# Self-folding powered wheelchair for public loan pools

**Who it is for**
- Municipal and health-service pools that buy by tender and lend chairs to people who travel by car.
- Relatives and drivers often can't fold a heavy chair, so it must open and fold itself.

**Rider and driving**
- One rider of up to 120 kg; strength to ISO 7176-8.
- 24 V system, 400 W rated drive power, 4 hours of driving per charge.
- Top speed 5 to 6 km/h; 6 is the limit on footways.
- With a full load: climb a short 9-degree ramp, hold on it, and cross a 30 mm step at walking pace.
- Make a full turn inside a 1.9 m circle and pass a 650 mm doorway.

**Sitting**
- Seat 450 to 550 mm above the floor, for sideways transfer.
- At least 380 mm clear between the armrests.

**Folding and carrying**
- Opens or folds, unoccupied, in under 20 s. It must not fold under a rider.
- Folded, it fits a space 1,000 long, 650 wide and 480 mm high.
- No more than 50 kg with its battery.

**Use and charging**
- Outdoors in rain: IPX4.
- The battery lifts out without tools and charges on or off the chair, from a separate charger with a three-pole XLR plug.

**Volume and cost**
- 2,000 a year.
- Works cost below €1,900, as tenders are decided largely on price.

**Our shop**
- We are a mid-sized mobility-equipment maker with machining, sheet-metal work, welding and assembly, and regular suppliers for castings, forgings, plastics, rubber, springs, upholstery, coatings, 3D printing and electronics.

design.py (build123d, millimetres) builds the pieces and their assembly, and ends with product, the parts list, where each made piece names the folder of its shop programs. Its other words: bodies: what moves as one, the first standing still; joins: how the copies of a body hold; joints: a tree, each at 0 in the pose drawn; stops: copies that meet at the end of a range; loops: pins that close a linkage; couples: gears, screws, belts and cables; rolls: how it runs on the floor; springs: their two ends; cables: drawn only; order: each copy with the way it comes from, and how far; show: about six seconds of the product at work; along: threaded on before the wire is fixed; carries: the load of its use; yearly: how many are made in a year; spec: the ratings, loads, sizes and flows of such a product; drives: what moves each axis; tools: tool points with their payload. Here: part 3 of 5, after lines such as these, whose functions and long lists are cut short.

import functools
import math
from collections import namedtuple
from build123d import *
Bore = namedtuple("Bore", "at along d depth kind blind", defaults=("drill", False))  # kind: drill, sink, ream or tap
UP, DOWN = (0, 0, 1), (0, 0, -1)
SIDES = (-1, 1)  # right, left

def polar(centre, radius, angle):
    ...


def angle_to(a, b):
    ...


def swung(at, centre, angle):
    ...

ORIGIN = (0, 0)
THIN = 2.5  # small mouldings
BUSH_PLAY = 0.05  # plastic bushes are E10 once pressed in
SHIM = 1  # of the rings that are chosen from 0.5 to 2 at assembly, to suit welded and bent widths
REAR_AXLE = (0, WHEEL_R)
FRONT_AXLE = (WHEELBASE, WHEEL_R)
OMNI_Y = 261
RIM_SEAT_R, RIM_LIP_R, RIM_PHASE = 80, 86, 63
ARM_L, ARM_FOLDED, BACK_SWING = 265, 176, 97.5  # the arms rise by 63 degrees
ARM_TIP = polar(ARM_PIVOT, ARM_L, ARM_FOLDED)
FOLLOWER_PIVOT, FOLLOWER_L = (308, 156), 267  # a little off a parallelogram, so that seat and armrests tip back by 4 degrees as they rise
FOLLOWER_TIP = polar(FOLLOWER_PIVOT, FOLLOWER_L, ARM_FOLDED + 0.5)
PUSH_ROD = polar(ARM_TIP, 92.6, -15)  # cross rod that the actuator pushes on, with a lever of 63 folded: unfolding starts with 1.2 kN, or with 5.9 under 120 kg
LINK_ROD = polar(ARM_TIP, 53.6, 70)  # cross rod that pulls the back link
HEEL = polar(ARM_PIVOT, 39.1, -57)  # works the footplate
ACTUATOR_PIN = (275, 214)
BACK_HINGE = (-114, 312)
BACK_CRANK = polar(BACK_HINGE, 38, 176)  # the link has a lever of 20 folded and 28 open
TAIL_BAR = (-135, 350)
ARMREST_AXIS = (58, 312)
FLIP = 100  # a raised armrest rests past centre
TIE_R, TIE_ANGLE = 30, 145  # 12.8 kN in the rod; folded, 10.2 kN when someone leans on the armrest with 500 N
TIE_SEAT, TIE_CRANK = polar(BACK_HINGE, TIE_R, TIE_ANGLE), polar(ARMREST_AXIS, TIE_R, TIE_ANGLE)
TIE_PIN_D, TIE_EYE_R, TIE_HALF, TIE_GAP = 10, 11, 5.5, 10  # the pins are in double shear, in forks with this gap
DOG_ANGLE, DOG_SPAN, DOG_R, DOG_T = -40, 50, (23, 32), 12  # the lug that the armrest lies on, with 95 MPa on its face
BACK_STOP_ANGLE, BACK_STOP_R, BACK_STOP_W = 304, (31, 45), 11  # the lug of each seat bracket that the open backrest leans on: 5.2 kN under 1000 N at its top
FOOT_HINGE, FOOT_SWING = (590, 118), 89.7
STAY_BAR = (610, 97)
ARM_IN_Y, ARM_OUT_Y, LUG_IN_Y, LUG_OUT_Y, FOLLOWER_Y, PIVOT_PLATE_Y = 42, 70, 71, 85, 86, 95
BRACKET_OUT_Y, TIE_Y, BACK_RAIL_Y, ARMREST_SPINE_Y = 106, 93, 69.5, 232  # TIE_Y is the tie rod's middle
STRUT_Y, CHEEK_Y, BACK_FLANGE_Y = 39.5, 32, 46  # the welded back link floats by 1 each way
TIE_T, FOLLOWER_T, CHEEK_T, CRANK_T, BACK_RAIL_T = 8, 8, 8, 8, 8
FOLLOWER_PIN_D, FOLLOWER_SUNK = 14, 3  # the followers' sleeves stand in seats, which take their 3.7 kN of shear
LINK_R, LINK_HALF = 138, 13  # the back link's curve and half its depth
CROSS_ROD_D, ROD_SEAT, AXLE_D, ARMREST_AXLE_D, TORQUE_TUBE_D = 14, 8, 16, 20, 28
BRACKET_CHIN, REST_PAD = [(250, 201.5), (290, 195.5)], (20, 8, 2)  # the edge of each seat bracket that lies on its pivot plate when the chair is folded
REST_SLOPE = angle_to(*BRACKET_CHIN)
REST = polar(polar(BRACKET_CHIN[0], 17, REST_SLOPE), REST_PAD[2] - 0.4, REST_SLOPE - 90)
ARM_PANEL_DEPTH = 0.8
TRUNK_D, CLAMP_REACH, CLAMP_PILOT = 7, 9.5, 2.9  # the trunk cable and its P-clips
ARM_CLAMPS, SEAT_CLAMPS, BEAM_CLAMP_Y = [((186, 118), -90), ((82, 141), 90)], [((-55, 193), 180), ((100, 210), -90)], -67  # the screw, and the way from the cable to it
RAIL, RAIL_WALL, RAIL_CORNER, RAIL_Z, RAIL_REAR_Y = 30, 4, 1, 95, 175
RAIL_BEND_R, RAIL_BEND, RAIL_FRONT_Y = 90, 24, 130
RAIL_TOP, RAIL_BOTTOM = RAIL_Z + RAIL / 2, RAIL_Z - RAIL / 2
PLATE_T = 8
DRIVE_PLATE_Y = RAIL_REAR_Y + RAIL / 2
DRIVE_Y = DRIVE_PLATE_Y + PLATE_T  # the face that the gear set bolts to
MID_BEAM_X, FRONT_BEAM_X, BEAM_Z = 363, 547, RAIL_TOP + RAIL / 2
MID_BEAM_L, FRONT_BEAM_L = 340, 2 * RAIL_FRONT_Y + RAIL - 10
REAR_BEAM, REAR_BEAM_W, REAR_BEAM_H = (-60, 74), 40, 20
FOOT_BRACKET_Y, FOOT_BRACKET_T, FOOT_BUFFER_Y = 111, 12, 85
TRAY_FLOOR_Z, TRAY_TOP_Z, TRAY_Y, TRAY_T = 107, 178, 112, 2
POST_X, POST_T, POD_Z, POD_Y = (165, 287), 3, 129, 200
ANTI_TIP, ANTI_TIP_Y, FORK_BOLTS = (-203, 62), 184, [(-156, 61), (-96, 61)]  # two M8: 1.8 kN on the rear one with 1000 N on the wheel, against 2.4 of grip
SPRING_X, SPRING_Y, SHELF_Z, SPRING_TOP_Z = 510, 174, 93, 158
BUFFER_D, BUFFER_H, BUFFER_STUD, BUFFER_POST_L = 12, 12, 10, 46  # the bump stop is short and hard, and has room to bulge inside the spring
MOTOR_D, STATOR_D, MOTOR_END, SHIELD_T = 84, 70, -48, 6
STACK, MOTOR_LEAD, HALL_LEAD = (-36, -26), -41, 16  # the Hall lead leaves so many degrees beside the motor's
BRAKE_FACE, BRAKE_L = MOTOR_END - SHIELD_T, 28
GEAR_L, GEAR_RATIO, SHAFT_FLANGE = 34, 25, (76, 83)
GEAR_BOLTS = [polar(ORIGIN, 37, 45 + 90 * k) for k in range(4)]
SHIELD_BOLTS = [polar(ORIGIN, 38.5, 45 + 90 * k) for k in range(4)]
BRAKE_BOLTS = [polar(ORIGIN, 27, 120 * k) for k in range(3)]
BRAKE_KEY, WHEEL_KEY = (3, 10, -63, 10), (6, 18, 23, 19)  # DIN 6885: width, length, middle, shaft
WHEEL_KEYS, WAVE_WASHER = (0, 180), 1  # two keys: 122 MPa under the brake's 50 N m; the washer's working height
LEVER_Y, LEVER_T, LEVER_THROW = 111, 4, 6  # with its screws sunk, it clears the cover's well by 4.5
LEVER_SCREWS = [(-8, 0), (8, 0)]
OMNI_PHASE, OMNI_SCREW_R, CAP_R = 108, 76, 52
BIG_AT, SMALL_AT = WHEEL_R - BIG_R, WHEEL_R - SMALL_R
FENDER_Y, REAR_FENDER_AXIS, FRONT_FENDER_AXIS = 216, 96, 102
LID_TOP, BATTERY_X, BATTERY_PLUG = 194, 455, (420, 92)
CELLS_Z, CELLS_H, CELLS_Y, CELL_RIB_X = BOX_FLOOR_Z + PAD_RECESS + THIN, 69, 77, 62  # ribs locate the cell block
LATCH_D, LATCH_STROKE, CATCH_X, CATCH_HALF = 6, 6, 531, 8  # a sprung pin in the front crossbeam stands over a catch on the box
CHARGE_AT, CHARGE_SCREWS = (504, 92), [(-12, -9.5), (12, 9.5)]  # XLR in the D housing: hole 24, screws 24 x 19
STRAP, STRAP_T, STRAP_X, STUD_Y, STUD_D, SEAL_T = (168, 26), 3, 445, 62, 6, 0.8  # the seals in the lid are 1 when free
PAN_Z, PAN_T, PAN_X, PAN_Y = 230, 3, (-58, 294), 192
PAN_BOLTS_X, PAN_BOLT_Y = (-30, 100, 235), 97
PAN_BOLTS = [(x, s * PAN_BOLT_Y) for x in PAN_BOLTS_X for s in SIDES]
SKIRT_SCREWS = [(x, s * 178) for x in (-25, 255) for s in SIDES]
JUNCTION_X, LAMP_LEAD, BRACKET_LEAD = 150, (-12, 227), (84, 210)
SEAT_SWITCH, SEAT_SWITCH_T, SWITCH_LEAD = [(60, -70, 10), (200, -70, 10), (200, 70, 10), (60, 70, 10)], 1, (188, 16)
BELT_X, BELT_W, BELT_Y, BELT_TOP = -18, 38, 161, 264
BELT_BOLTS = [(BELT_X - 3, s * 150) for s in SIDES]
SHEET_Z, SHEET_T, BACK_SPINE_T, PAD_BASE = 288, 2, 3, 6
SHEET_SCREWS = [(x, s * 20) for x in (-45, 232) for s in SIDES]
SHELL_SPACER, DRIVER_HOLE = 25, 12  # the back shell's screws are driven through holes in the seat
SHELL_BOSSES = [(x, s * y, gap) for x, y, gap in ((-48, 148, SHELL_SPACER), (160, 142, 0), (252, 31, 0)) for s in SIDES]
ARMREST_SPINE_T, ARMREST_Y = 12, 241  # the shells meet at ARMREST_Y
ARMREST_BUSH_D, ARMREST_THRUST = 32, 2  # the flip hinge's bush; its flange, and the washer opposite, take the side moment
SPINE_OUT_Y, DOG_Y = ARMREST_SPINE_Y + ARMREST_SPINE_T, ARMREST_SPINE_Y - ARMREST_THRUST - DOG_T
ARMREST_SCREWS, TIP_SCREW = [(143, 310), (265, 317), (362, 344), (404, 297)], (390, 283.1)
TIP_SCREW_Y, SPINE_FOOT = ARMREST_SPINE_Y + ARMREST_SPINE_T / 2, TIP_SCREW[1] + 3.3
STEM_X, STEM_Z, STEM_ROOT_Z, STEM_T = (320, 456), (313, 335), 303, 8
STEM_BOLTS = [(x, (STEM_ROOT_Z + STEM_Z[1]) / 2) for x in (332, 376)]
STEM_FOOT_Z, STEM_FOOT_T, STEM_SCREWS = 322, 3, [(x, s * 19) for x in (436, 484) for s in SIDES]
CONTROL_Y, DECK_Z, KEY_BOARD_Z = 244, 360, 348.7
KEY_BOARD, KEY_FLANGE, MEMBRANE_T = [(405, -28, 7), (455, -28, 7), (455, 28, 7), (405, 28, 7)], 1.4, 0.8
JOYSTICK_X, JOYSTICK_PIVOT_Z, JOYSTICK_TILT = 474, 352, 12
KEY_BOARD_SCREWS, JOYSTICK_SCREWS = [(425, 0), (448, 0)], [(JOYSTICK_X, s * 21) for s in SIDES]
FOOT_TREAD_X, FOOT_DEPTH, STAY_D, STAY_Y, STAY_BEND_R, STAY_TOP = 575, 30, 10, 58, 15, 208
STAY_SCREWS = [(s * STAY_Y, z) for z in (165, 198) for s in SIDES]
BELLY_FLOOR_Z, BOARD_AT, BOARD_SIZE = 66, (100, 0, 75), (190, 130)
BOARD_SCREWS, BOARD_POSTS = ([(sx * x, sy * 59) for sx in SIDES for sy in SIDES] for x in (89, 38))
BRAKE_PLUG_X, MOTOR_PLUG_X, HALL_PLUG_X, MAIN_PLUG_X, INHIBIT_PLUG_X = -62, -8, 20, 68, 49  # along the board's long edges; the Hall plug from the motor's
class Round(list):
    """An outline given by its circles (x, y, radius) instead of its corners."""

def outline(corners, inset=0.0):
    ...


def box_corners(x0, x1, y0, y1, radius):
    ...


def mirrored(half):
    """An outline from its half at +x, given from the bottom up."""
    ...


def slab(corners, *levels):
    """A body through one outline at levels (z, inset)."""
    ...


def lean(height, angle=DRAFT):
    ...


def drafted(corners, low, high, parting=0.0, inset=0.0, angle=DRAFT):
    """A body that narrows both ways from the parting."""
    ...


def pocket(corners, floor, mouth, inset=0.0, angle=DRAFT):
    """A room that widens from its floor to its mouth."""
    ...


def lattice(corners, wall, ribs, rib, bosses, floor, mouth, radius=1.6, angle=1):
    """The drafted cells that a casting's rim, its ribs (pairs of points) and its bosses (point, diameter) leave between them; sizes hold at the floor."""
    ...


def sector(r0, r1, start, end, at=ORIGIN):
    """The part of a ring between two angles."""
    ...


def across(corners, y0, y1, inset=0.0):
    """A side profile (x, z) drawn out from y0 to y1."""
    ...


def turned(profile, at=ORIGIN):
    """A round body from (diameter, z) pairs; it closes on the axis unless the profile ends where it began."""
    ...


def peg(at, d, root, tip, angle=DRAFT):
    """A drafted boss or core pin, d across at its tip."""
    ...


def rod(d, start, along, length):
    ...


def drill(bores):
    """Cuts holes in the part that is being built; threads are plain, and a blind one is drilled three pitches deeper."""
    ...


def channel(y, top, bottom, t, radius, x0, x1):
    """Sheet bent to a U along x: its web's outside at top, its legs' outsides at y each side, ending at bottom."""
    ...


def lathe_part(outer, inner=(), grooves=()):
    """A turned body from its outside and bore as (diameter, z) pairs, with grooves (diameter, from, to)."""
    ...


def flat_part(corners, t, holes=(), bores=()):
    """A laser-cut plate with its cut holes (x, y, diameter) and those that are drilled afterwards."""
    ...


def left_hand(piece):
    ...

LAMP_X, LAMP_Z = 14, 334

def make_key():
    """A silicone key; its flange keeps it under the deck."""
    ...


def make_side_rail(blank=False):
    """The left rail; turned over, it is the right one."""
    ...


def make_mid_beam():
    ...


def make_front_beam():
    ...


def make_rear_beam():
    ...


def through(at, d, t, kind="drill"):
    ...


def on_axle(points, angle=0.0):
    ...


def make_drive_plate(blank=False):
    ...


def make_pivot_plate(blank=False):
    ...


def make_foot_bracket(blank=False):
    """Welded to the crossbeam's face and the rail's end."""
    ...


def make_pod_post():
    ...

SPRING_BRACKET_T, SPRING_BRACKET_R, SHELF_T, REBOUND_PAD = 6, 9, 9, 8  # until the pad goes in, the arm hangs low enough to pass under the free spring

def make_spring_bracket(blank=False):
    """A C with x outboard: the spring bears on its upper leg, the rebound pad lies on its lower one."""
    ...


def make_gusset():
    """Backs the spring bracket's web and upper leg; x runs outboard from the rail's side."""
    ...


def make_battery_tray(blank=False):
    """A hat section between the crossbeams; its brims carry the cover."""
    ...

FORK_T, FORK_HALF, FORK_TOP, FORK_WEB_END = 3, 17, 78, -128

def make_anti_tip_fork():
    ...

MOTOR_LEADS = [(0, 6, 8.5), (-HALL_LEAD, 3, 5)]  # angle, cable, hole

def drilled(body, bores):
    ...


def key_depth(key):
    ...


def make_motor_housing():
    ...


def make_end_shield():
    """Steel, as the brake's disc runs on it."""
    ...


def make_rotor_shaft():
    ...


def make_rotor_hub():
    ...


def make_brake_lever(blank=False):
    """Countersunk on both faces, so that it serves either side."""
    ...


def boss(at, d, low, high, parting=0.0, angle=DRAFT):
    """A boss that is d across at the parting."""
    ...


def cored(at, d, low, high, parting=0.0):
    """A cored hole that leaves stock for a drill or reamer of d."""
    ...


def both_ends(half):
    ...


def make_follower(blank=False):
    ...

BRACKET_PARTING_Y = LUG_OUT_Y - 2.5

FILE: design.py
LUG_IN, LUG_OUT, BRACKET_OUT, PIN_IN, HINGE_IN, STOP_IN = (y - BRACKET_PARTING_Y for y in (LUG_IN_Y, LUG_OUT_Y, BRACKET_OUT_Y, BACK_FLANGE_Y + 1.2 + SHIM, BACK_RAIL_Y + BACK_RAIL_T + 1.2 + SHIM, BACK_RAIL_Y - 1))
BRACKET_HORN = [(-104, 321.6, 13), *((*polar(TIE_SEAT, 16.2, angle), 11.8) for angle in (100, 184))]
BRACKET_BEAM = [(-125, 299, 20), (-120, 180, 26), (70, 187, 60), (*BRACKET_CHIN[0], 60), (*BRACKET_CHIN[1], 14), (290, PAN_Z + 0.6, 2), (-50, PAN_Z + 0.6, 4), (-57, PAN_Z - 2, 4), (-79, PAN_Z - 2, 12), (-79, 283, 14), *BRACKET_HORN]
BRACKET_SEAT, BRACKET_LIP = (-56, 300), 3.68  # the face under the pan is milled between these, and leaves this much at the bolts
BRACKET_LUG = Round([(*ARM_TIP, 13), (*FOLLOWER_TIP, 11), (70, 200, 8), (-30, 200, 8)])
BRACKET_STOP = [(*polar(polar(BACK_HINGE, BACK_STOP_R[k], BACK_STOP_ANGLE), w, BACK_STOP_ANGLE + 90), 2) for k, w in ((0, 0), (1, 0), (1, BACK_STOP_W), (0, BACK_STOP_W))]
BRACKET_STOP_CORE = polar(polar(BACK_HINGE, sum(BACK_STOP_R) / 2, BACK_STOP_ANGLE), BACK_STOP_W / 2, BACK_STOP_ANGLE + 90)
BRACKET_FORK = [(-165, 316.5, 2), (-134.5, 316.5, 3), (-126.5, 306, 1.8), (-124.5, 317, 6), (-122, 323, 6), (-95, 323, 2), (-95, 380, 2), (-165, 380, 2)]  # the tie rod's room in the horn; it also cores the horn's root
BRACKET_RIBS = [((-122, 268), (-82, 284)), ((-122, 250), (-80, 244)), ((-112, 190), (-80, 232)), ((-66, 182), (-68, 228)), ((-66, 182), (-46, 232)), *(((x + 8, 186), (x - 8, 232)) for x in (-6, 24, 62, 126, 164, 208)), ((250, 196), (256, 232))]
BRACKET_THROAT = [(-84.5, 256), *(polar((-67, 240), 17.5, angle) for angle in (185, 220, 255)), (-52, 223.5)]  # a rib along this line thickens the throat
BRACKET_CHORDS = list(zip(BRACKET_THROAT, BRACKET_THROAT[1:]))
BRACKET_HOLES = [BRACKET_LEAD, (9, 216)]  # for a lamp's lead, and for the screws of the mill's fixture
BRACKET_BOSSES = [(BACK_HINGE, 26), (polar(BACK_HINGE, 18, 160), 40), (ACTUATOR_PIN, 26)]
LUG_SEAT = Bore((*FOLLOWER_TIP, LUG_OUT), DOWN, FOLLOWER_PIN_D, FOLLOWER_SUNK)
SEAT_BRACKET_BORES = [Bore((*BACK_HINGE, BRACKET_OUT), DOWN, 18, BRACKET_OUT - HINGE_IN, "ream"), Bore((*ARM_TIP, LUG_OUT), DOWN, 12, LUG_OUT - LUG_IN, "ream"), Bore((*FOLLOWER_TIP, LUG_IN), UP, 8, LUG_OUT - FOLLOWER_SUNK - LUG_IN, "tap"), Bore((*TIE_SEAT, BRACKET_OUT), DOWN, TIE_PIN_D + 0.05, BRACKET_OUT + 2.5, "ream"), Bore((*ACTUATOR_PIN, BRACKET_OUT + 1), DOWN, AXLE_D + 0.05, BRACKET_OUT + 1 - PIN_IN, "ream")] + [Bore((x, PAN_Z, PAN_BOLT_Y - BRACKET_PARTING_Y), (0, -1, 0), 6.6, 4.5) for x in PAN_BOLTS_X] + [Bore((*at, -2.5), UP, CLAMP_PILOT, 5.5) for at, _ in SEAT_CLAMPS]


def bracket_fork():
    """A slot that widens upward, as a slide forms it."""
    middle = TIE_Y - BRACKET_PARTING_Y
    sides = [(z, middle + s * (TIE_GAP / 2 + lean(1) * (z - TIE_SEAT[1]))) for z, s in ((300, -1), (390, -1), (390, 1), (300, 1))]
    return slab(BRACKET_FORK, (0, 0), (BRACKET_OUT, 0)) & Solid.extrude(Plane.YZ.offset(-170) * outline(sides), (80, 0, 0))

def make_right_seat_bracket(blank=False):
    """From the forked horn and the backrest's hinge down behind the seat and forward under its pan, with a lug for arm and follower."""
    with BuildPart() as bracket:
        add(drafted(BRACKET_BEAM, -2.5, BRACKET_OUT, angle=1))
        add(lattice(BRACKET_BEAM, 4.4, BRACKET_RIBS + BRACKET_CHORDS, 4, BRACKET_BOSSES, 2, BRACKET_OUT + 1), mode=Mode.SUBTRACT)
        add([drafted(BRACKET_LUG, LUG_IN, LUG_OUT), drafted(BRACKET_STOP, STOP_IN, -2, -2, angle=1)])
        add([pocket(BRACKET_LUG, -2, LUG_IN - 1, 4, 2), peg(BRACKET_STOP_CORE, 3, STOP_IN - 1, -3, 2)], mode=Mode.SUBTRACT)
        add([boss(ARM_TIP, 25, LUG_IN, 0), boss(FOLLOWER_TIP, 21, LUG_IN, 0), boss(BACK_HINGE, 25, HINGE_IN, 0, angle=1), boss(ACTUATOR_PIN, 25, PIN_IN, BRACKET_OUT + 1, angle=1)])
        add([bracket_fork(), cored(BACK_HINGE, 18, HINGE_IN, BRACKET_OUT), cored(ACTUATOR_PIN, AXLE_D, PIN_IN, BRACKET_OUT + 1), cored(ARM_TIP, 12, LUG_IN, LUG_OUT), cored(FOLLOWER_TIP, 6.8, LUG_IN, LUG_OUT), *(cored(at, 9, -2.5, 2) for at in BRACKET_HOLES)], mode=Mode.SUBTRACT)
        add(peg(polar(ACTUATOR_PIN, 15, 49), 4, BRACKET_OUT + 2, 2, 1), mode=Mode.SUBTRACT)  # cores the corner beside the actuator's pin
        if not blank:
            add(slab(box_corners(*BRACKET_SEAT, PAN_Z, PAN_Z + 5, 1), (-5, 0), (30, 0)), mode=Mode.SUBTRACT)
            drill([*SEAT_BRACKET_BORES, LUG_SEAT])
    return bracket.part


def make_left_seat_bracket(blank=False):
    return left_hand(make_right_seat_bracket(blank))


LINK_CHORD = math.dist(BACK_CRANK, LINK_ROD)
LINK_SPAN = math.degrees(math.asin(LINK_CHORD / 2 / LINK_R))
LINK_CENTRE = (0, LINK_R * math.cos(math.radians(LINK_SPAN)))
LINK_WEB_T, LINK_WEB_SPAN = 3, LINK_SPAN - 8
CHEEK_BORES = [through((s * LINK_CHORD / 2, 0), 16, CHEEK_T, "ream") for s in SIDES]


def make_link_cheek(blank=False):
    """One side of the curved back link, with x along its chord."""
    with BuildPart() as cheek:
        with BuildSketch():
            SlotArc(Edge.make_circle(LINK_R, Plane((*LINK_CENTRE, 0)), 270 - LINK_SPAN, 270 + LINK_SPAN), 2 * LINK_HALF)
        extrude(amount=CHEEK_T)
        drill([] if blank else CHEEK_BORES)
    return cheek.part


def make_link_web():
    with BuildPart() as web:
        with BuildSketch(Plane.XY.offset(-CHEEK_Y)):
            with BuildLine():
                arcs = [CenterArc(LINK_CENTRE, LINK_R + s * LINK_WEB_T / 2, 270 - LINK_WEB_SPAN, 2 * LINK_WEB_SPAN) for s in SIDES]
                Line(arcs[0] @ 0, arcs[1] @ 0)
                Line(arcs[0] @ 1, arcs[1] @ 1)
            make_face()
        extrude(amount=2 * CHEEK_Y, dir=UP)
    return web.part


CLIPS = {10: (9.6, 1), 12: (11.5, 1), 14: (13.4, 1), 16: (15.2, 1), 17: (16.2, 1), 20: (19, 1.2)}  # DIN 471: groove, thickness
PINS = {"arm": (AXLE_D, PIVOT_PLATE_Y + PLATE_T + 0.4), "seat": (AXLE_D, BRACKET_OUT_Y + 1.3), "crank": (CROSS_ROD_D, BACK_FLANGE_Y + 0.4), "armrest": (ARMREST_AXLE_D, SPINE_OUT_Y + ARMREST_THRUST + SHIM + 0.05), "tie": (TIE_PIN_D, TIE_GAP / 2 + CRANK_T + 0.3)}  # diameter, half the grip
ARMREST_AXLE_BORE, AXLE_CABLE_HOLE = 10, Bore((0, ARMREST_AXLE_D / 2, 0), (0, -1, 0), 7.5, ARMREST_AXLE_D)  # on the neutral axis: the bus lead enters above, a peg below


def pin_profile(name):
    d, grip = PINS[name]
    groove, t = CLIPS[d]
    return both_ends([(d, grip + 2.7), (d - 1, grip + 3.2)]), [(groove, *sorted((s * grip, s * (grip + t + 0.1)))) for s in SIDES]


def clipped_pin(name, bore=0):
    outer, grooves = pin_profile(name)
    return lathe_part(outer, [(bore, z) for z in (outer[0][1], outer[-1][1])] if bore else (), grooves)


def make_arm_axle():
    return clipped_pin("arm")


def make_seat_axle():
    """One for the backrest's hinge, one for the actuator."""
    return clipped_pin("seat")


def make_crank_pin():
    return clipped_pin("crank")


def make_tie_pin():
    return clipped_pin("tie")


def make_armrest_axle():
    return drilled(clipped_pin("armrest", ARMREST_AXLE_BORE), [AXLE_CABLE_HOLE])


FOOT_PIN_HEAD, FOOT_PIN_CLIP = FOOT_BRACKET_Y + FOOT_BRACKET_T, 40.5  # a shim and 0.5 of float a side take up the welded span
FOOT_PIN = [(11, FOOT_PIN_CLIP - 2.5), (11.95, FOOT_PIN_CLIP - 2), (11.95, FOOT_PIN_HEAD), (16, FOOT_PIN_HEAD), (16, FOOT_PIN_HEAD + 2), (15, FOOT_PIN_HEAD + 2.5)]
FOOT_PIN_GROOVE = [(CLIPS[12][0], FOOT_PIN_CLIP, FOOT_PIN_CLIP + CLIPS[12][1] + 0.1)]


def make_foot_pin():
    """Slides in from outboard; its circlip lies in the footplate's notch."""
    return lathe_part(FOOT_PIN, grooves=FOOT_PIN_GROOVE)


TIE_L = math.dist(BACK_HINGE, ARMREST_AXIS)
TIE_ROD = Round([(0, 0, TIE_EYE_R), (18, -TIE_HALF - 16, -16), (TIE_L - 18, -TIE_HALF - 16, -16), (TIE_L, 0, TIE_EYE_R), (TIE_L - 18, TIE_HALF + 16, -16), (18, TIE_HALF + 16, -16)])
TIE_ROD_BORES = [through((x, 0), TIE_PIN_D + 2, TIE_T, "ream") for x in (0, TIE_L)]


def make_tie_rod(blank=False):
    """Keeps the armrest parallel to the seat and carries it, open or folded; straight, so that it only pulls, with 145 MPa."""
    return flat_part(TIE_ROD, TIE_T, bores=[] if blank else TIE_ROD_BORES)


STAY_BORES = [Bore((x, y, STAY_D / 2), DOWN, 4.5, STAY_D) for x, y in STAY_SCREWS]


def make_stay(blank=False):
    """A steel U under the footplate; the friction strut works on its cross bar."""
    with BuildPart() as stay:
        with BuildLine() as path:
            FilletPolyline((-STAY_Y, STAY_TOP), (-STAY_Y, STAY_BAR[1]), (STAY_Y, STAY_BAR[1]), (STAY_Y, STAY_TOP), radius=STAY_BEND_R)
        with BuildSketch(Plane((-STAY_Y, STAY_TOP, 0), z_dir=(0, -1, 0))):
            Circle(STAY_D / 2)
        sweep(path=path.line)
        drill([] if blank else STAY_BORES)
    return stay.part


# ---------------------------------------------------------------- seat and backrest structure

PAN_BORES = [Bore((*at, PAN_Z + PAN_T), DOWN, 3.5, PAN_T) for at in SKIRT_SCREWS]


def make_seat_pan(blank=False):
    with BuildPart() as pan:
        add(channel(PAN_Y, PAN_Z + PAN_T, PAN_Z - 18, PAN_T, 4, *PAN_X))
        with BuildSketch(Plane.XY.offset(PAN_Z - 1)):
            with Locations(*PAN_BOLTS, *BELT_BOLTS):
                Circle(3.3)
            with Locations(*[boss[:2] for boss in SHELL_BOSSES[:2] + SHELL_BOSSES[4:]]):
                Circle(DRIVER_HOLE / 2)
            with Locations(SWITCH_LEAD):
                Circle(4)
            with Locations(*[(x, s * 140) for x in (30, 170) for s in SIDES]):
                RectangleRounded(80, 36, 12)
        extrude(amount=PAN_T + 2, mode=Mode.SUBTRACT)
        add([slab([(PAN_X[0] - 1, s * (PAN_Y + 1)), (PAN_X[0] - 1, s * 172), (PAN_X[0] + 14, s * 172), (PAN_X[0] + 14, s * (PAN_Y + 1))][::s], (200, 0), (240, 0)) for s in SIDES], mode=Mode.SUBTRACT)
        drill([] if blank else PAN_BORES)
    return pan.part


AXLE_PEG = (ARMREST_AXIS[0], 0)
BACK_WEB_Z, BACK_WEB_X = SHEET_Z + SHEET_T, (-85, 244)  # the spine backs the sheet up to the shell's top bosses
BACK_FLANGE = [(-165, 303, 11), (-126, 299, 10), (BACK_WEB_X[0], 299), (BACK_WEB_X[0], 280), (BACK_WEB_X[1], 280), (BACK_WEB_X[1], 309, 4), (74, 340, 40), (38, 340, 10), (28, LAMP_Z, 10), (-10, LAMP_Z, 30), (-102, 351, 60), (-128, 361, 10), (-147, 358, 10), (-165, 322, 14)]
BACK_SPINE_BORES = [Bore((x, s * BACK_FLANGE_Y, z), (0, -s, 0), d, BACK_SPINE_T, kind) for (x, z), d, kind in ((BACK_HINGE, AXLE_D + 0.05, "ream"), (BACK_CRANK, CROSS_ROD_D + 0.05, "ream"), (ARMREST_AXIS, ARMREST_AXLE_D + 0.05, "ream"), (TAIL_BAR, 6.6, "drill")) for s in SIDES] + [Bore((*at, BACK_WEB_Z), UP, 6.6, BACK_SPINE_T) for at in SHEET_SCREWS] + [Bore((*AXLE_PEG, BACK_WEB_Z), UP, 6, BACK_SPINE_T, "tap")]


def make_back_spine(blank=False):
    """A steel channel whose flanges carry the hinge, the crank pin and the armrest axle."""
    with BuildPart() as spine:
        add(channel(BACK_FLANGE_Y, BACK_WEB_Z, 370, BACK_SPINE_T, 6, -170, BACK_WEB_X[1]) & across(BACK_FLANGE, -60, 60))
        with BuildSketch(Plane.XY.offset(BACK_WEB_Z)):
            with Locations((5, 0), (113, 0)):
                SlotOverall(76, 50)
        extrude(amount=BACK_SPINE_T, mode=Mode.SUBTRACT)
        drill([] if blank else BACK_SPINE_BORES)
    return spine.part


TAIL_ANGLE = BACK_STOP_ANGLE - BACK_SWING
TAIL_TIP, TAIL_ROOT = polar(polar(ORIGIN, BACK_STOP_R[1] - 2, TAIL_ANGLE), 5, TAIL_ANGLE - 90), polar(polar(ORIGIN, BACK_STOP_R[0] - 2, TAIL_ANGLE), 5, TAIL_ANGLE + 90)
BACK_RAIL = Round([(*TAIL_TIP, 5), (*TAIL_ROOT, -5), (0, 0, 16), (TIE_L - 30, -34.5, -25), (TIE_L, 0, 15.5), (TIE_L - 30, 34.5, -25), (0, 0, 16), (-24.5, 13.5, -10)])
BACK_RAIL_BORES = [through(ORIGIN, AXLE_D + 0.05, BACK_RAIL_T, "ream"), through((TIE_L, 0), ARMREST_AXLE_D + 0.05, BACK_RAIL_T, "ream")]


def make_back_rail(blank=False):
    """A strut from the hinge to the armrest axle, beside the tie rod whose pull it bears; its tail lands on the seat bracket's lug."""
    return flat_part(BACK_RAIL, BACK_RAIL_T, bores=[] if blank else BACK_RAIL_BORES)


BACK_SHEET = [(x, y, r) for y, x, r in mirrored([(156, -58, 6), (192, 5, 30), (192, 86, 12), (166, 118, 30), (134, 272, 24)])][::-1]


def make_back_sheet():
    return flat_part(BACK_SHEET, SHEET_T, [(*at, 6.6) for at in [*SHEET_SCREWS, AXLE_PEG]] + [(x, y, 4.6) for x, y, _ in SHELL_BOSSES] + [(x, s * y, 50) for x, y in ((10, 110), (110, 100), (200, 85)) for s in SIDES])


TAIL_BAR_HALF = BACK_FLANGE_Y - BACK_SPINE_T
TAIL_BAR_PROFILE = both_ends([(18, TAIL_BAR_HALF - 0.5), (17, TAIL_BAR_HALF)])
TAIL_BAR_TAPS = [Bore((0, 0, s * TAIL_BAR_HALF), (0, 0, -s), 6, 11, "tap", True) for s in SIDES]


def make_tail_bar():
    return drilled(lathe_part(TAIL_BAR_PROFILE), TAIL_BAR_TAPS)


TORQUE_TUBE_Y = (BACK_RAIL_Y + BACK_RAIL_T + 1.5, SPINE_OUT_Y - 0.5)
TORQUE_TUBE_L = TORQUE_TUBE_Y[1] - TORQUE_TUBE_Y[0]
TORQUE_TUBE = [(TORQUE_TUBE_D - 1, 0), (TORQUE_TUBE_D, 0.5), (TORQUE_TUBE_D, TORQUE_TUBE_L - 0.5), (TORQUE_TUBE_D - 1, TORQUE_TUBE_L)]
BUSH_SEAT_D, BUSH_SEAT_L = 23, 16
BUSH_SEATS = [Bore((0, 0, z), way, BUSH_SEAT_D, BUSH_SEAT_L, "ream", True) for z, way in ((0, UP), (TORQUE_TUBE_L, DOWN))]
CRANK = Round([(0, 0, 19.5), (TIE_R, 0, 10)])
CRANK_BORES = [through((TIE_R, 0), TIE_PIN_D + 0.05, CRANK_T, "ream")]


def torque_tube_bore(d=BUSH_SEAT_D):
    seat = [(BUSH_SEAT_D + 0.6, 0), (d, (BUSH_SEAT_D + 0.6 - d) / 2), (d, BUSH_SEAT_L), (22, BUSH_SEAT_L + 0.5)]
    return seat + [(across_bore, TORQUE_TUBE_L - z) for across_bore, z in seat[::-1]]


def make_torque_tube():
    """Its two bush seats are reamed after cranks and dog are welded on."""
    return lathe_part(TORQUE_TUBE, torque_tube_bore())


def make_crank(blank=False):
    """Two on each torque tube make the tie rod's fork; each is welded on its outboard side, the inner one first."""
    return flat_part(CRANK, CRANK_T, [(0, 0, TORQUE_TUBE_D + 0.3)], [] if blank else CRANK_BORES)


def make_dog():
    """A collar on the torque tube, with a solid lug that reaches into the armrest spine's notch."""
    with BuildPart() as dog:
        with BuildSketch():
            add(outline(Round([(0, 0, 20), *((*polar(ORIGIN, DOG_R[1] - 3, s * DOG_SPAN / 2), 2.5) for s in SIDES)])))
            Circle(TORQUE_TUBE_D / 2 + 0.15, mode=Mode.SUBTRACT)
        extrude(amount=DOG_T)
        with BuildSketch() as lug:
            add(sector(*DOG_R, -DOG_SPAN / 2, DOG_SPAN / 2))
            fillet(lug.vertices(), 0.8)
        extrude(amount=SPINE_OUT_Y - DOG_Y, dir=UP)
    return dog.part


ARMREST_SPINE = [(27.5, 291, 8), (TIP_SCREW[0] - 12, 289, 3), (TIP_SCREW[0] - 7, SPINE_FOOT, 3), (TIP_SCREW[0] + 7, SPINE_FOOT, 3), (413, 291, 4), (372, 353, 6), (320, 336, 60), (150, 335, 200), (27.5, 346, 31)]
ARMREST_SPINE_BORES = [through(at, 6, ARMREST_SPINE_T, "tap") for at in STEM_BOLTS] + [through(at, 4, ARMREST_SPINE_T) for at in ARMREST_SCREWS] + [Bore((TIP_SCREW[0], SPINE_FOOT, ARMREST_SPINE_T / 2), (0, 1, 0), 4, 10, "tap", True)]


def make_armrest_spine(blank=False):
    """The two ends of its notch lie on the dog, lowered and raised; the seat of its bush is bored."""
    with BuildPart() as spine:
        with BuildSketch(mode=Mode.PRIVATE) as notch:
            add(sector(DOG_R[0] - 1, 60, DOG_ANGLE - DOG_SPAN - FLIP, DOG_ANGLE, ARMREST_AXIS))
            fillet(notch.vertices(), 1)
        with BuildSketch():
            add(outline(ARMREST_SPINE))
            add(notch.sketch, mode=Mode.SUBTRACT)
            with Locations(ARMREST_AXIS):
                Circle(ARMREST_BUSH_D / 2 - 0.4 * blank, mode=Mode.SUBTRACT)
            with Locations((298, 312.5)):
                SlotOverall(38, 20, mode=Mode.SUBTRACT)
        extrude(amount=ARMREST_SPINE_T, dir=UP)
        drill([] if blank else ARMREST_SPINE_BORES)
    return spine.part


def make_control_stem():
    """A flat bar, bolted to the right spine."""
    (rear, front), (low, top) = STEM_X, STEM_Z
    return flat_part([(rear, STEM_ROOT_Z, 4), (384, STEM_ROOT_Z, 10), (400, low, 10), (front, low, 4), (front, top, 4), (rear, top, 4)], STEM_T, [(*at, 6.6) for at in STEM_BOLTS])


def make_stem_foot():
    """Welded astride the stem; the hand control is screwed to it."""
    y, rear = CONTROL_Y - SPINE_OUT_Y, STEM_SCREWS[0][0] - 8
    slot = [(rear, y + 0.1, 1), (STEM_X[1] + 0.2, y + 0.1), (STEM_X[1] + 0.2, y - STEM_T - 0.1), (rear, y - STEM_T - 0.1, 1)]
    return flat_part(box_corners(rear, STEM_SCREWS[-1][0] + 6, -25, 25, 6) + slot, STEM_FOOT_T, [(*at, 4.5) for at in STEM_SCREWS])


# ---------------------------------------------------------------- boards

TRUNK_PLUG = (MAIN_PLUG_X + 7.5, -56)
TRUNK_PEGS = [(TRUNK_PLUG[0] - x, TRUNK_PLUG[1] - 4.32) for x in (2.16, 12.86)]  # Micro-Fit 3.0, 12 poles


def make_power_board():
    return flat_part(box_corners(-BOARD_SIZE[0] / 2, BOARD_SIZE[0] / 2, -BOARD_SIZE[1] / 2, BOARD_SIZE[1] / 2, 3), 1.6, [(*at, 3.2) for at in BOARD_SCREWS] + [(*at, 3) for at in TRUNK_PEGS])


def make_key_board():
    return flat_part(KEY_BOARD, 1.6, [(*at, 3.2) for at in KEY_BOARD_SCREWS])


# ---------------------------------------------------------------- bought parts

HEADS = {"cap": {3: (5.5, 3), 4: (7, 4), 5: (8.5, 5), 6: (10, 6), 8: (13, 8)}, "button": {4: (7.6, 2.2), 5: (9.5, 2.75), 6: (10.5, 3.3), 8: (14, 4.4)}, "pan": {2.9: (5.5, 2.4), 3.5: (6.6, 2.9), 4.2: (8, 3.5)}}
SHOULDERS = {8: (6, 11, 13, 5.5), 10: (8, 13, 16, 7)}  # ISO 7379: thread, its length, head, its height
NUTS = {6: (10, 5.2, 7), 8: (13, 6.8, 9.2)}  # ISO 7040: flats, body, height
BEARINGS = {"608": (8, 22, 7), "6901": (12, 24, 6), "6003": (17, 35, 10), "6004": (20, 42, 12)}


def ring(bore, d, z0, z1):
    with BuildPart() as part:
        with BuildSketch(Plane.XY.offset(z0)):
            Circle(d / 2)
            Circle(bore / 2, mode=Mode.SUBTRACT)
        extrude(amount=z1 - z0)
    return part.part


def socketed(profile, key):
    top = profile[-1][1]
    with BuildPart() as part:
        add(turned(profile))
        with BuildSketch(Plane.XY.offset(top)):
            RegularPolygon(key / 2, 6, major_radius=False)
        extrude(amount=-0.55 * key, mode=Mode.SUBTRACT)
    return part.part


def screw(kind, d, length):
    head, high = HEADS[kind][d]
    tip = [(0.2 * d, -length), (d, 0.8 * d - length)] if kind == "pan" else [(0.78 * d, -length), (d, 0.11 * d - length)]
    top = [(head, 0.9 * high), (0.9 * head, high)] if kind == "cap" else [(head, 0.2 * high), (0.85 * head, 0.65 * high), (0.5 * head, high)]
    return socketed(tip + [(d, 0), (head, 0)] + top, (0.8 if kind == "cap" else 0.5) * d)


def shoulder_screw(d, length):
    m, thread, head, high = SHOULDERS[d]
    return socketed([(0.8 * m, -thread), (m, 0.6 - thread), (m, 0), (d - 0.02, 0), (d - 0.02, length), (head, length), (head, length + high - 0.5), (head - 1, length + high)], d / 2)


def sunk_screw(d, length):
    """ISO 10642, with the top of its head at the origin."""
    return socketed([(0.8 * d, -length), (d, 0.1 * d - length), (d, -0.62 * d - 0.04), (2.24 * d, -0.04)], (d + 1) / 2)


def lock_nut(d):
    flats, body, high = NUTS[d]
    with BuildPart() as nut:
        with BuildSketch():
            RegularPolygon(flats / 2, 6, major_radius=False)
        extrude(amount=body)
        add(turned([(0.94 * flats, body), (0.8 * flats, high)]))
        Hole(d / 2)
    return nut.part


def tube_plug():
    bore = RAIL / 2 - RAIL_WALL
    return built([slab(box_corners(-RAIL / 2, RAIL / 2, -RAIL / 2, RAIL / 2, 2), (0, 0), (3, 0.5)), slab(box_corners(-bore, bore, -bore, bore, 2), (-12, 0.5), (-10, -0.05), (0, -0.05))], [block(2.5 - bore, bore - 2.5, 2.5 - bore, bore - 2.5, -13, 0)])


def bush(d, outer, length, flange, t=1):
    bore = d + BUSH_PLAY
    return lathe_part([(outer - 0.8, t - length), (outer, t - length + 0.8), (outer, 0), (flange, 0), (flange, t)], [(bore, t - length), (bore, t - 0.4), (bore + 0.8, t)])


def bearing(size):
    """The inner ring, and the outer one with its balls and seals."""
    bore, d, width = BEARINGS[size]
    race = bore + 0.32 * (d - bore)
    lip, edge = d - 0.3 * (d - bore), 0.3
    inner = lathe_part([(race, 0), (race, width)], [(bore + 2 * edge, 0), (bore, edge), (bore, width - edge), (bore + 2 * edge, width)])
    return inner, lathe_part([(d - 2 * edge, 0), (d, edge), (d, width - edge), (d - 2 * edge, width)], [(lip, 0), (lip, edge), (race + 0.1, edge), (race + 0.1, width - edge), (lip, width - edge), (lip, width)])


def circlip(d):
    groove, t = CLIPS[d]
    with BuildPart() as clip:
        with BuildSketch():
            Circle(groove / 2 + 0.1 * d + 0.7)
            with Locations((0, -groove / 2 - 1.5)):
                RectangleRounded(min(9, 0.75 * d), min(4.4, 0.37 * d), 1.5)
            Circle(groove / 2, mode=Mode.SUBTRACT)
            with Locations((0, -groove / 2)):
                Rectangle(3, 10, mode=Mode.SUBTRACT)
        extrude(amount=t)
    return clip.part


def parallel_key(key):
    width, length, middle, d = key
    with BuildPart() as part:
        with BuildSketch(Plane((d / 2 - key_depth(key), 0, middle), x_dir=UP, z_dir=(1, 0, 0))):
            SlotOverall(length, width)
        extrude(amount=width)
    return part.part


def key_bore(key, z0, z1, angles=(0,)):
    width, _, _, d = key
    return [rod(d, (0, 0, z0), UP, z1 - z0), *(block(0, d / 2 + 0.4 * width + 0.2, -width / 2, width / 2, z0, z1).rotate(Axis.Z, angle) for angle in angles)]


def block(x0, x1, y0, y1, z0, z1):
    return Solid.make_box(x1 - x0, y1 - y0, z1 - z0, Plane((x0, y0, z0)))


def built(adds, cuts=()):
    with BuildPart() as part:
        add(adds)
        if cuts:
            add(cuts, mode=Mode.SUBTRACT)
    return part.part


def stator():
    """The lamination stack, eighteen coils and the Hall sensors' board."""
    coils = [block(26.5, 32, -3.6, 3.6, STACK[0] - 5, STACK[1] + 5).rotate(Axis.Z, 20 * k) for k in range(18)]
    return built([ring(51, STATOR_D, *STACK), ring(52, 64, STACK[0] - 6.6, STACK[0] - 5), *coils])


def lead_seal(angle, lead, hole):
    """A rubber sleeve that grips the lead where it leaves the motor."""
    way = (*polar(ORIGIN, 1, angle), 0)
    return built([along((*polar(ORIGIN, MOTOR_D / 2, angle), MOTOR_LEAD), way) * turned([(lead, -6), (hole + 0.6, -6), (hole + 0.6, 0), (hole + 2, 0), (hole + 2, 2), (lead + 1.5, 4), (lead, 4), (lead, -6)])])


BRAKE_END = BRAKE_FACE - BRAKE_L


def brake_body():
    sleeves = [rod(7, (*at, BRAKE_FACE), DOWN, 7) for at in BRAKE_BOLTS]
    return built([ring(20, 62, BRAKE_END + 5, BRAKE_FACE - 6), ring(20, 44, BRAKE_END, BRAKE_END + 5), *sleeves], [rod(4.3, (*at, BRAKE_FACE), DOWN, BRAKE_L) for at in BRAKE_BOLTS])


def brake_disc():
    return built([rod(45, (0, 0, BRAKE_FACE - 0.2), DOWN, 5.6), rod(18, (0, 0, BRAKE_FACE - 0.2), DOWN, 15.8)], key_bore(BRAKE_KEY, BRAKE_FACE - 17, BRAKE_FACE))


LEVER_FACE = LEVER_Y + LEVER_T - DRIVE_Y


def brake_cam():
    return built([turned([(30, LEVER_FACE), (30, BRAKE_END - 0.1), (19.9, BRAKE_END - 0.1), (19.9, BRAKE_END + 8)])], [rod(4, (*at, LEVER_FACE), UP, 7) for at in LEVER_SCREWS])


def gear_ring():
    body = slab(box_corners(-35, 35, -35, 35, 8), (0, 0), (GEAR_L, 0))
    return built([body], [turned([(50.05, 0), (50.05, 2.2), (56, 2.2), (56, GEAR_L)])] + [rod(5.5, (*at, 0), UP, GEAR_L) for at in GEAR_BOLTS])


def gear_carrier():
    planets = [rod(20, (*polar(ORIGIN, 17.5, 120 * k), 3), UP, 10.5) for k in range(3)]
    return built([rod(55, (0, 0, 13), UP, 17.5), *planets], key_bore(WHEEL_KEY, 12.5, 31, WHEEL_KEYS))


ACTUATOR_L = math.dist(ACTUATOR_PIN, PUSH_ROD)
STROKE, SPARE_STROKE = 100, 5  # the fold ends on the seat's rests, at a place that the controller is taught, before the actuator is closed
# Motor 42 x 66, 0.083 N m at 6200 rpm; spur gears 64 : 1 (0.8); ball screw 14 x 4 (0.9): 6000 N at 6.5 mm/s, and 7000 N at the limit of 4 A
GEAR_CASE, GEAR_CASE_X = Round([(0, 0, 20), (38, 0, 22)]), (14, 18, 42)
FOLD_MOTOR_D, FOLD_MOTOR_L = 42, 66
ACTUATOR_TUBE_D, ACTUATOR_TUBE, RAM_D, NUT_D, NUT_L = 32, 192, 20, 26, 30
NUT_AT = GEAR_CASE_X[2] + SPARE_STROKE


def actuator_body():
    """From its pin at the origin along x: the eye, the gear case, then the tube with the motor below it."""
    cover, seam, face = GEAR_CASE_X
    nut_end, motor_at, motor_end = NUT_AT + NUT_L + STROKE, GEAR_CASE[1][:2], face + FOLD_MOTOR_L
    case = slab(GEAR_CASE, (cover, 3), (seam, 0), (face, 0))
    motor = turned([(FOLD_MOTOR_D, face), (FOLD_MOTOR_D, motor_end - 2), (FOLD_MOTOR_D - 4, motor_end), (17, motor_end), (16, motor_end + 4)], motor_at)
    tube = turned([(ACTUATOR_TUBE_D, face), (ACTUATOR_TUBE_D, ACTUATOR_TUBE - 2), (ACTUATOR_TUBE_D - 4, ACTUATOR_TUBE)])
    bore = turned([(NUT_D + 0.1, face), (NUT_D + 0.1, nut_end), (RAM_D + 0.1, nut_end), (RAM_D + 0.1, ACTUATOR_TUBE)])
    return built([Plane.YZ * case.fuse(motor, tube).cut(bore), slab(Round([(0, 0, 14), (24, 0, 11)]), (-12.5, 0), (12.5, 0))], [rod(AXLE_D + BUSH_PLAY, (0, 0, -20), UP, 40)])


def actuator_rod():
    ram = turned([(NUT_D, NUT_AT), (NUT_D, NUT_AT + NUT_L), (RAM_D, NUT_AT + NUT_L), (RAM_D, ACTUATOR_L - 14), (RAM_D - 2, ACTUATOR_L - 13), (RAM_D - 2, ACTUATOR_L - 8)])
    return built([Plane.YZ * ram, rod(25, (ACTUATOR_L, 0, -10), UP, 20)], [rod(CROSS_ROD_D + BUSH_PLAY, (ACTUATOR_L, 0, -11), UP, 22)])


STRUT_L = math.dist(HEEL, STAY_BAR)
STRUT_SLIP = STRUT_L - math.dist(HEEL, swung(STAY_BAR, FOOT_HINGE, -FOOT_SWING))  # when a hand lowers the footplate of the folded chair


def strut_body():
    """From its eye at the origin along x; the rod stands at the middle of its stroke."""
    tube = turned([(8, 20), (18, 28), (18, 200)]).cut(rod(8.1, (0, 0, 60), UP, 140))
    return built([tube.rotate(Axis.Y, 90), slab(Round([(0, 0, 8), (24, 0, 4)]), (-2, 0), (2, 0))], [rod(8.05, (0, 0, -3), UP, 6)])


def strut_rod():
    return built([rod(8, (105, 0, 0), (1, 0, 0), STRUT_L - 119), slab(Round([(STRUT_L - 18, 0, 4), (STRUT_L, 0, 9)]), (-2, 0), (2, 0))], [rod(STAY_D + 0.4, (STRUT_L, 0, -3), UP, 6)])


CLAMP_RISE = TRUNK_D / 2 + 1.2


def cable_clamp():
    """A P-clip: the screw's hole at the origin, the loop toward -x."""
    return built([rod(2 * CLAMP_RISE, (-CLAMP_REACH, -4, CLAMP_RISE), (0, 1, 0), 8), block(-CLAMP_REACH, 4, -4, 4, 0, 1.6)], [rod(TRUNK_D, (-CLAMP_REACH, -5, CLAMP_RISE), (0, 1, 0), 10), rod(3.8, (0, 0, -1), UP, 4)])


def cell_block():
    """Seven by eight 18650 cells in their holders, with the protection board beside them."""
    cells = [rod(18.2, (19 * (i - 3), 19 * (j - 3.5), 1), UP, 67) for i in range(7) for j in range(8)]
    return built([*cells, *(block(-67, 67, -CELLS_Y, CELLS_Y, z, z + 6) for z in (0, CELLS_H - 6)), block(-45, 45, -84, -CELLS_Y, 2, 66)])


BLADES, PLUG_NOSE = (-10, 0, 10), box_corners(-17, 17, -6, 6, 1)


def battery_plug():
    """On the tray, and dead without the pack: a tapered nose, which centres the pack and lifts the blades clear of the wet floor."""
    blades = [block(x - 3, x + 3, -0.5, 0.5, 10, 19) for x in BLADES]
    return built([slab(PLUG_NOSE, (-16, 0), (7, 0), (10, 0.4)), block(-30, 30, -7, 7, -8, -TRAY_T), *blades], [rod(3, (s * 25, 0, 0), DOWN, 9) for s in SIDES])


def battery_socket():
    """In the pack's floor: the live contacts lie at the back of a funnel."""
    slots = [block(x - 3.2, x + 3.2, -0.55, 0.55, 8, 20) for x in BLADES]
    return built([block(-21, 21, -10, 10, 0, THIN), block(-23, 23, -11.5, 11.5, THIN, 22)], [slab(PLUG_NOSE, (0, -2.4), (3, -0.15), (10.2, -0.15)), *slots])


def latch_body():
    """Along z from the crossbeam's face."""
    with BuildPart() as body:
        with BuildSketch():
            RegularPolygon(7, 6, major_radius=False)
        extrude(amount=5)
        add(turned([(9, -RAIL), (10, 0.5 - RAIL), (10, 0)]))
        add(turned([(LATCH_D + 0.05, -RAIL), (LATCH_D + 0.05, -22), (7.55, -22), (7.55, LATCH_STROKE - 18), (LATCH_D + 0.05, LATCH_STROKE - 18), (LATCH_D + 0.05, 5)]), mode=Mode.SUBTRACT)
    return body.part

def latch_pin():
    tip = CATCH_X - 4.2 - FRONT_BEAM_X - RAIL / 2
    return turned([(LATCH_D - 2, tip), (LATCH_D, tip + 1), (LATCH_D, -22), (7.5, -22), (7.5, -18), (LATCH_D, -18), (LATCH_D, 5.2), (12, 5.2), (12, 13), (20, 17), (20, 21), (16, 23)])


def seat_switch():
    """A mat under the cushion; its lead leaves through the pan."""
    return built([slab(SEAT_SWITCH, (0, 0), (SEAT_SWITCH_T, 0)), rod(7.6, (*SWITCH_LEAD, 0), DOWN, PAN_T + 1)])


def lap_belt():
    pan = PAN_Z + PAN_T
    anchors = [slab(box_corners(BELT_X - BELT_W / 2, BELT_X + BELT_W / 2, *sorted((s * (BELT_Y - 22), s * BELT_Y)), 1), (pan, 0), (pan + 2, 0)) for s in SIDES]
    webbing = channel(BELT_Y, BELT_TOP, pan + 1, 1.4, 4, BELT_X - BELT_W / 2 + 1, BELT_X + BELT_W / 2 - 1)
    buckle = slab(box_corners(BELT_X - 23, BELT_X + 23, -32, 32, 8), (BELT_TOP - 6, 1), (BELT_TOP - 4, 0), (BELT_TOP + 1, 0), (BELT_TOP + 3, 2))
    return built([*anchors, webbing, buckle], [rod(6.6, (*at, pan), UP, 2) for at in BELT_BOLTS])


CHARGE_FLANGE = box_corners(-15.5, 15.5, -13, 13, 3.5)


def charge_socket():
    pins = [rod(2.6, (*polar(ORIGIN, 4, angle), 3), DOWN, 12) for angle in (0, 180, 270)]
    return built([slab(CHARGE_FLANGE, (0, 0), (2, 0)), rod(23.6, (0, 0, 0), DOWN, 20)], [ring(15.8, 19.2, -14, 3), *pins, *(rod(3.2, (*at, 0), UP, 2) for at in CHARGE_SCREWS)])


def charge_cap():
    return built([turned([(23, 2), (23, 3.2), (20, 4)]), ring(16.4, 19.9, -4, 2)])


def bump_stop():
    """The pad hangs below the origin, and its stud stands above."""
    return turned([(BUFFER_D - 1, -BUFFER_H), (BUFFER_D, 0.5 - BUFFER_H), (BUFFER_D, 0), (4, 0), (4, BUFFER_STUD - 0.4), (3.2, BUFFER_STUD)])


def anti_tip_wheel():
    with BuildPart() as wheel:
        add(ring(10.1, 50, -12, 12))
        fillet(wheel.edges().filter_by(GeomType.CIRCLE).group_by(SortBy.RADIUS)[-1], 7)
        add([ring(16, 30, s * 12 - 2, s * 12 + 2) for s in SIDES], mode=Mode.SUBTRACT)
    return wheel.part


def joystick_base():
    """The Hall joystick's housing; its neck stands through the deck."""
    z = JOYSTICK_PIVOT_Z
    return built([turned([(30, 326), (30, 347), (27.5, 347), (27.5, 365)]), slab(box_corners(-16, 16, -25, 25, 4), (347, 0), (350, 0))], [Solid.make_sphere(8.05, Plane((0, 0, z))), turned([(10, z), (17, 366)]), *(rod(3.2, (0, s * 21, 346), UP, 5) for s in SIDES)])


def joystick_boot():
    """Grips the housing's neck and the stick."""
    return lathe_part([(38, DECK_Z), (38, 365), (30, 368), (34, 371), (27, 374), (30, 377), (24, 380), (11, 383), (11, 386)], [(26.6, DECK_Z), (26.6, 365), (26, 368), (30, 371), (23, 374), (26, 377), (22, 378.5), (7.6, 381.5), (7.6, 386)])


def key_switch():
    return built([block(-3, 3, -3, 3, 0, 3.5), rod(3.5, (0, 0, 3), UP, 2), *(block(-4.5, 4.5, y - 0.35, y + 0.35, 0, 0.3) for y in (-2.25, 2.25))])


def joystick_stick():
    return built([Solid.make_sphere(8, Plane((0, 0, JOYSTICK_PIVOT_Z))), rod(8, (0, 0, JOYSTICK_PIVOT_Z), UP, 55)])


def display():
    return built([slab(box_corners(-29, 29, -24, 24, 5), (0, 0), (2.4, 0)), block(-12, 14, -14, 14, -4, 0)])


def seat_lamp():
    with BuildPart() as lamp:
        add(slab(box_corners(-26, 26, -18, 18, 7), (0, 0), (7, 1.5)))
        add(slab(box_corners(-17, 17, -10, 10, 2), (6, 0), (8, 0)), mode=Mode.SUBTRACT)
    return lamp.part


# ---------------------------------------------------------------- placing


def along(point, way):
    """Stands a round piece at a point with its z along a direction."""
    return Plane(point, z_dir=way).location


def outboard(s, at, y, spin=0.0):
    """At (x, z) on side s, y from the centre plane, with the piece's z pointing outboard; spin is as seen from the right."""
    return Plane((at[0], s * y, at[1]), x_dir=(math.cos(math.radians(spin)), 0, math.sin(math.radians(spin))), z_dir=(0, s, 0)).location


def inboard(s, at, y):
    return outboard(-s, at, -y)


def side_plane(s, y, t=0.0):
    """For a piece drawn in (x, z): a plate from y to y + t, or a handed piece with its zero at y."""
    return Plane.XZ.offset(y if s < 0 else -y - t).location


def link(s, y, t, a, b):
    """A flat link from a toward b."""
    return side_plane(s, y, t) * Pos(*a) * Rot(Z=angle_to(a, b))


def down(x, y, z):
    return Pos(x, y, z) * Rot(X=180)


DRIVES = [outboard(s, REAR_AXLE, DRIVE_Y) for s in SIDES]
RIMS = [outboard(s, REAR_AXLE, DRIVE_Y, RIM_PHASE) for s in SIDES]
OMNIS = [outboard(s, FRONT_AXLE, OMNI_Y, OMNI_PHASE) for s in SIDES]
BIG_FRAMES = [omni * Rot(Z=72 * k - 36) for omni in OMNIS for k in range(5)]
BIGS = [frame * Pos(BIG_AT, 0) * Rot(X=90) for frame in BIG_FRAMES]
SMALLS = [omni * Rot(Z=72 * k) * Pos(SMALL_AT, 0) * Rot(X=90) for omni in OMNIS for k in range(5)]
ENDS = [Location(), Rot(X=180)]
CONTROL = Pos(0, -CONTROL_Y, 0)
BACK_LINK = Plane.XZ.location * Pos(*[(a + b) / 2 for a, b in zip(BACK_CRANK, LINK_ROD)]) * Rot(Z=angle_to(BACK_CRANK, LINK_ROD))
ACTUATOR = link(-1, 0, 0, ACTUATOR_PIN, PUSH_ROD)
STRUT = link(-1, STRUT_Y, 0, HEEL, STAY_BAR)
FOOT = Plane((FOOT_TREAD_X, 0, 0), x_dir=(0, 1, 0), z_dir=(1, 0, 0)).location
CHARGE = Pos(*CHARGE_AT, LID_TOP + SEAL_T)
LATCH = along((FRONT_BEAM_X + RAIL / 2, 0, BEAM_Z), (1, 0, 0))
CLAMPS = [down(MID_BEAM_X, BEAM_CLAMP_Y, RAIL_TOP) * Rot(Z=-90), *(outboard(-1, at, ARM_OUT_Y - ARM_PANEL_DEPTH, spin) for at, spin in ARM_CLAMPS), *(outboard(1, at, 2.5 - BRACKET_PARTING_Y, spin) for at, spin in SEAT_CLAMPS)]
REFLECTORS = [Pos(BRACKET_BEAM[0][0], s * BRACKET_PARTING_Y, BRACKET_BEAM[0][1]) * Rot(Y=-90 - angle_to(*BRACKET_BEAM[:2])) * Rot(Z=-s) * Pos(0, s * BRACKET_OUT / 2, -50) * Rot(Y=-90) for s in SIDES]
FOLLOWER_PINS = [outboard(s, at, y - FOLLOWER_SUNK) for at, y in ((FOLLOWER_PIVOT, FOLLOWER_Y + FOLLOWER_T), (FOLLOWER_TIP, LUG_OUT_Y)) for s in SIDES]
TIE_PINS = [outboard(s, at, TIE_Y) for at in (TIE_SEAT, TIE_CRANK) for s in SIDES]
FENDERS = {name: [outboard(s, at, FENDER_Y, axis + 90 * s) for s in SIDES] for name, at, axis in (("rear", REAR_AXLE, REAR_FENDER_AXIS), ("front", FRONT_AXLE, FRONT_FENDER_AXIS))}


def clip_places(name, at):
    return [outboard(s, at, PINS[name][1] + 0.05) for s in SIDES]


if __name__ == "__main__":
    rail, drive_plate, pivot_plate, foot_bracket, post = make_side_rail(), make_drive_plate(), make_pivot_plate(), make_foot_bracket(), make_pod_post()
    bearings = {size: bearing(size) for size in BEARINGS}
    bush14, bush16, bush20 = bush(14, 16, 8, 22), bush(16, 18, 12, 24), bush(20, 23, 16.5, 30, 1.5)
    screw, shoulder_screw, circlip = map(functools.cache, (screw, shoulder_screw, circlip))
    nut, nut8, shim16, key, follower, crank, tie_rod = lock_nut(6), lock_nut(8), ring(16.1, 22, 0, SHIM), make_key(), make_follower(), make_crank(), make_tie_rod()

    def each(piece, places):
        return [place * piece for place in places]

    assembly = Compound(children=[
        *each(rail, [Pos(0, 0, 2 * RAIL_Z) * Rot(X=180), Location()]),  # Side rail
        Pos(MID_BEAM_X, 0, BEAM_Z) * make_mid_beam(),  # Middle crossbeam-1
        Pos(FRONT_BEAM_X, 0, BEAM_Z) * make_front_beam(),  # Front crossbeam-1
        Pos(REAR_BEAM[0], 0, REAR_BEAM[1]) * make_rear_beam(),  # Rear crossbeam-1
        *each(drive_plate, [side_plane(s, DRIVE_PLATE_Y, PLATE_T) for s in SIDES]),  # Drive plate
        *each(pivot_plate, [side_plane(s, PIVOT_PLATE_Y, PLATE_T) for s in SIDES]),  # Pivot plate
        *each(foot_bracket, [side_plane(s, FOOT_BRACKET_Y, FOOT_BRACKET_T) for s in SIDES]),  # Footplate bracket
        *each(flat_part(box_corners(-REST_PAD[0] / 2, REST_PAD[0] / 2, -REST_PAD[1] / 2, REST_PAD[1] / 2, 1), REST_PAD[2]), [Pos(REST[0], s * (PIVOT_PLATE_Y + PLATE_T / 2), REST[1]) * Rot(Y=-REST_SLOPE) for s in SIDES]),  # Seat rest
        *each(post, [Pos(x, 0) * side_plane(s, DRIVE_PLATE_Y, POST_T) for s in SIDES for x in POST_X]),  # Pod post
        *each(make_spring_bracket(), [Pos(SPRING_X, s * (RAIL_FRONT_Y + RAIL / 2)) * Rot(Z=90 * s) for s in SIDES]),  # Spring bracket
        *each(make_gusset(), [Pos(SPRING_X + 9 - s * SPRING_BRACKET_T / 2, s * (RAIL_FRONT_Y + RAIL / 2)) * Rot(Z=90 * s) * Rot(X=90) for s in SIDES]),  # Gusset
        Location() * make_battery_tray(),  # Battery tray-1
        *each(tube_plug(), [outboard(s, (x, BEAM_Z), length / 2) for s in SIDES for x, length in ((MID_BEAM_X, MID_BEAM_L), (FRONT_BEAM_X, FRONT_BEAM_L))]),  # Tube plug
        *each(make_anti_tip_fork(), [Pos(0, s * ANTI_TIP_Y) for s in SIDES]),  # Anti-tip fork
        *each(screw("button", 8, 25), [outboard(s, at, DRIVE_Y + FORK_T) for s in SIDES for at in FORK_BOLTS]),  # Fork bolt
        *each(nut8, [inboard(s, at, DRIVE_PLATE_Y) for s in SIDES for at in FORK_BOLTS]),  # Fork nut
        *each(anti_tip_wheel(), [outboard(s, ANTI_TIP, ANTI_TIP_Y) for s in SIDES]),  # Anti-tip wheel
        *each(lathe_part([(12, -14), (12, -12.2), (10, -12.2), (10, 14)], [(6.1, -14), (6.1, 14)]), [outboard(s, ANTI_TIP, ANTI_TIP_Y) for s in SIDES]),  # Anti-tip sleeve
        *each(screw("button", 6, 45), [outboard(s, ANTI_TIP, ANTI_TIP_Y + FORK_HALF) for s in SIDES]),  # Anti-tip bolt
        *each(nut, [inboard(s, ANTI_TIP, ANTI_TIP_Y - FORK_HALF) for s in SIDES]),  # Anti-tip nut
        *each(make_motor_housing(), DRIVES),  # Motor housing
        *each(lead_seal(*MOTOR_LEADS[0]), DRIVES),  # Motor lead seal
        *each(lead_seal(*MOTOR_LEADS[1]), DRIVES),  # Hall lead seal
        *each(stator(), DRIVES),  # Stator
        *each(ring(40, 49.8, *STACK), DRIVES),  # Rotor
        *each(make_rotor_hub(), DRIVES),  # Rotor hub
        *each(make_rotor_shaft(), DRIVES),  # Rotor shaft
        *each(bearings["6901"][0], [p * Pos(Z=z) for p in DRIVES for z in (-19, MOTOR_END)]),  # Motor bearing inner
        *each(bearings["6901"][1], [p * Pos(Z=z) for p in DRIVES for z in (-19, MOTOR_END)]),  # Motor bearing outer
        *each(ring(19.5, 23.6, MOTOR_END - WAVE_WASHER, MOTOR_END), DRIVES),  # Motor wave washer
        *each(make_end_shield(), DRIVES),  # End shield
        *each(screw("cap", 4, 12), [p * down(*at, BRAKE_FACE) for p in DRIVES for at in SHIELD_BOLTS]),  # Shield screw
        *each(parallel_key(BRAKE_KEY), DRIVES),  # Brake key
        *each(brake_disc(), DRIVES),  # Brake disc
        *each(brake_body(), DRIVES),  # Brake body
        *each(brake_cam(), DRIVES),  # Brake cam
        *each(screw("cap", 4, 30), [p * down(*at, BRAKE_END + 5) for p in DRIVES for at in BRAKE_BOLTS]),  # Brake screw
        *each(make_brake_lever(), [side_plane(s, LEVER_Y, LEVER_T) * Pos(*REAR_AXLE) for s in SIDES]),  # Brake lever
        *each(sunk_screw(4, 10), [inboard(s, at, LEVER_Y) for s in SIDES for at in on_axle(LEVER_SCREWS)]),  # Lever screw
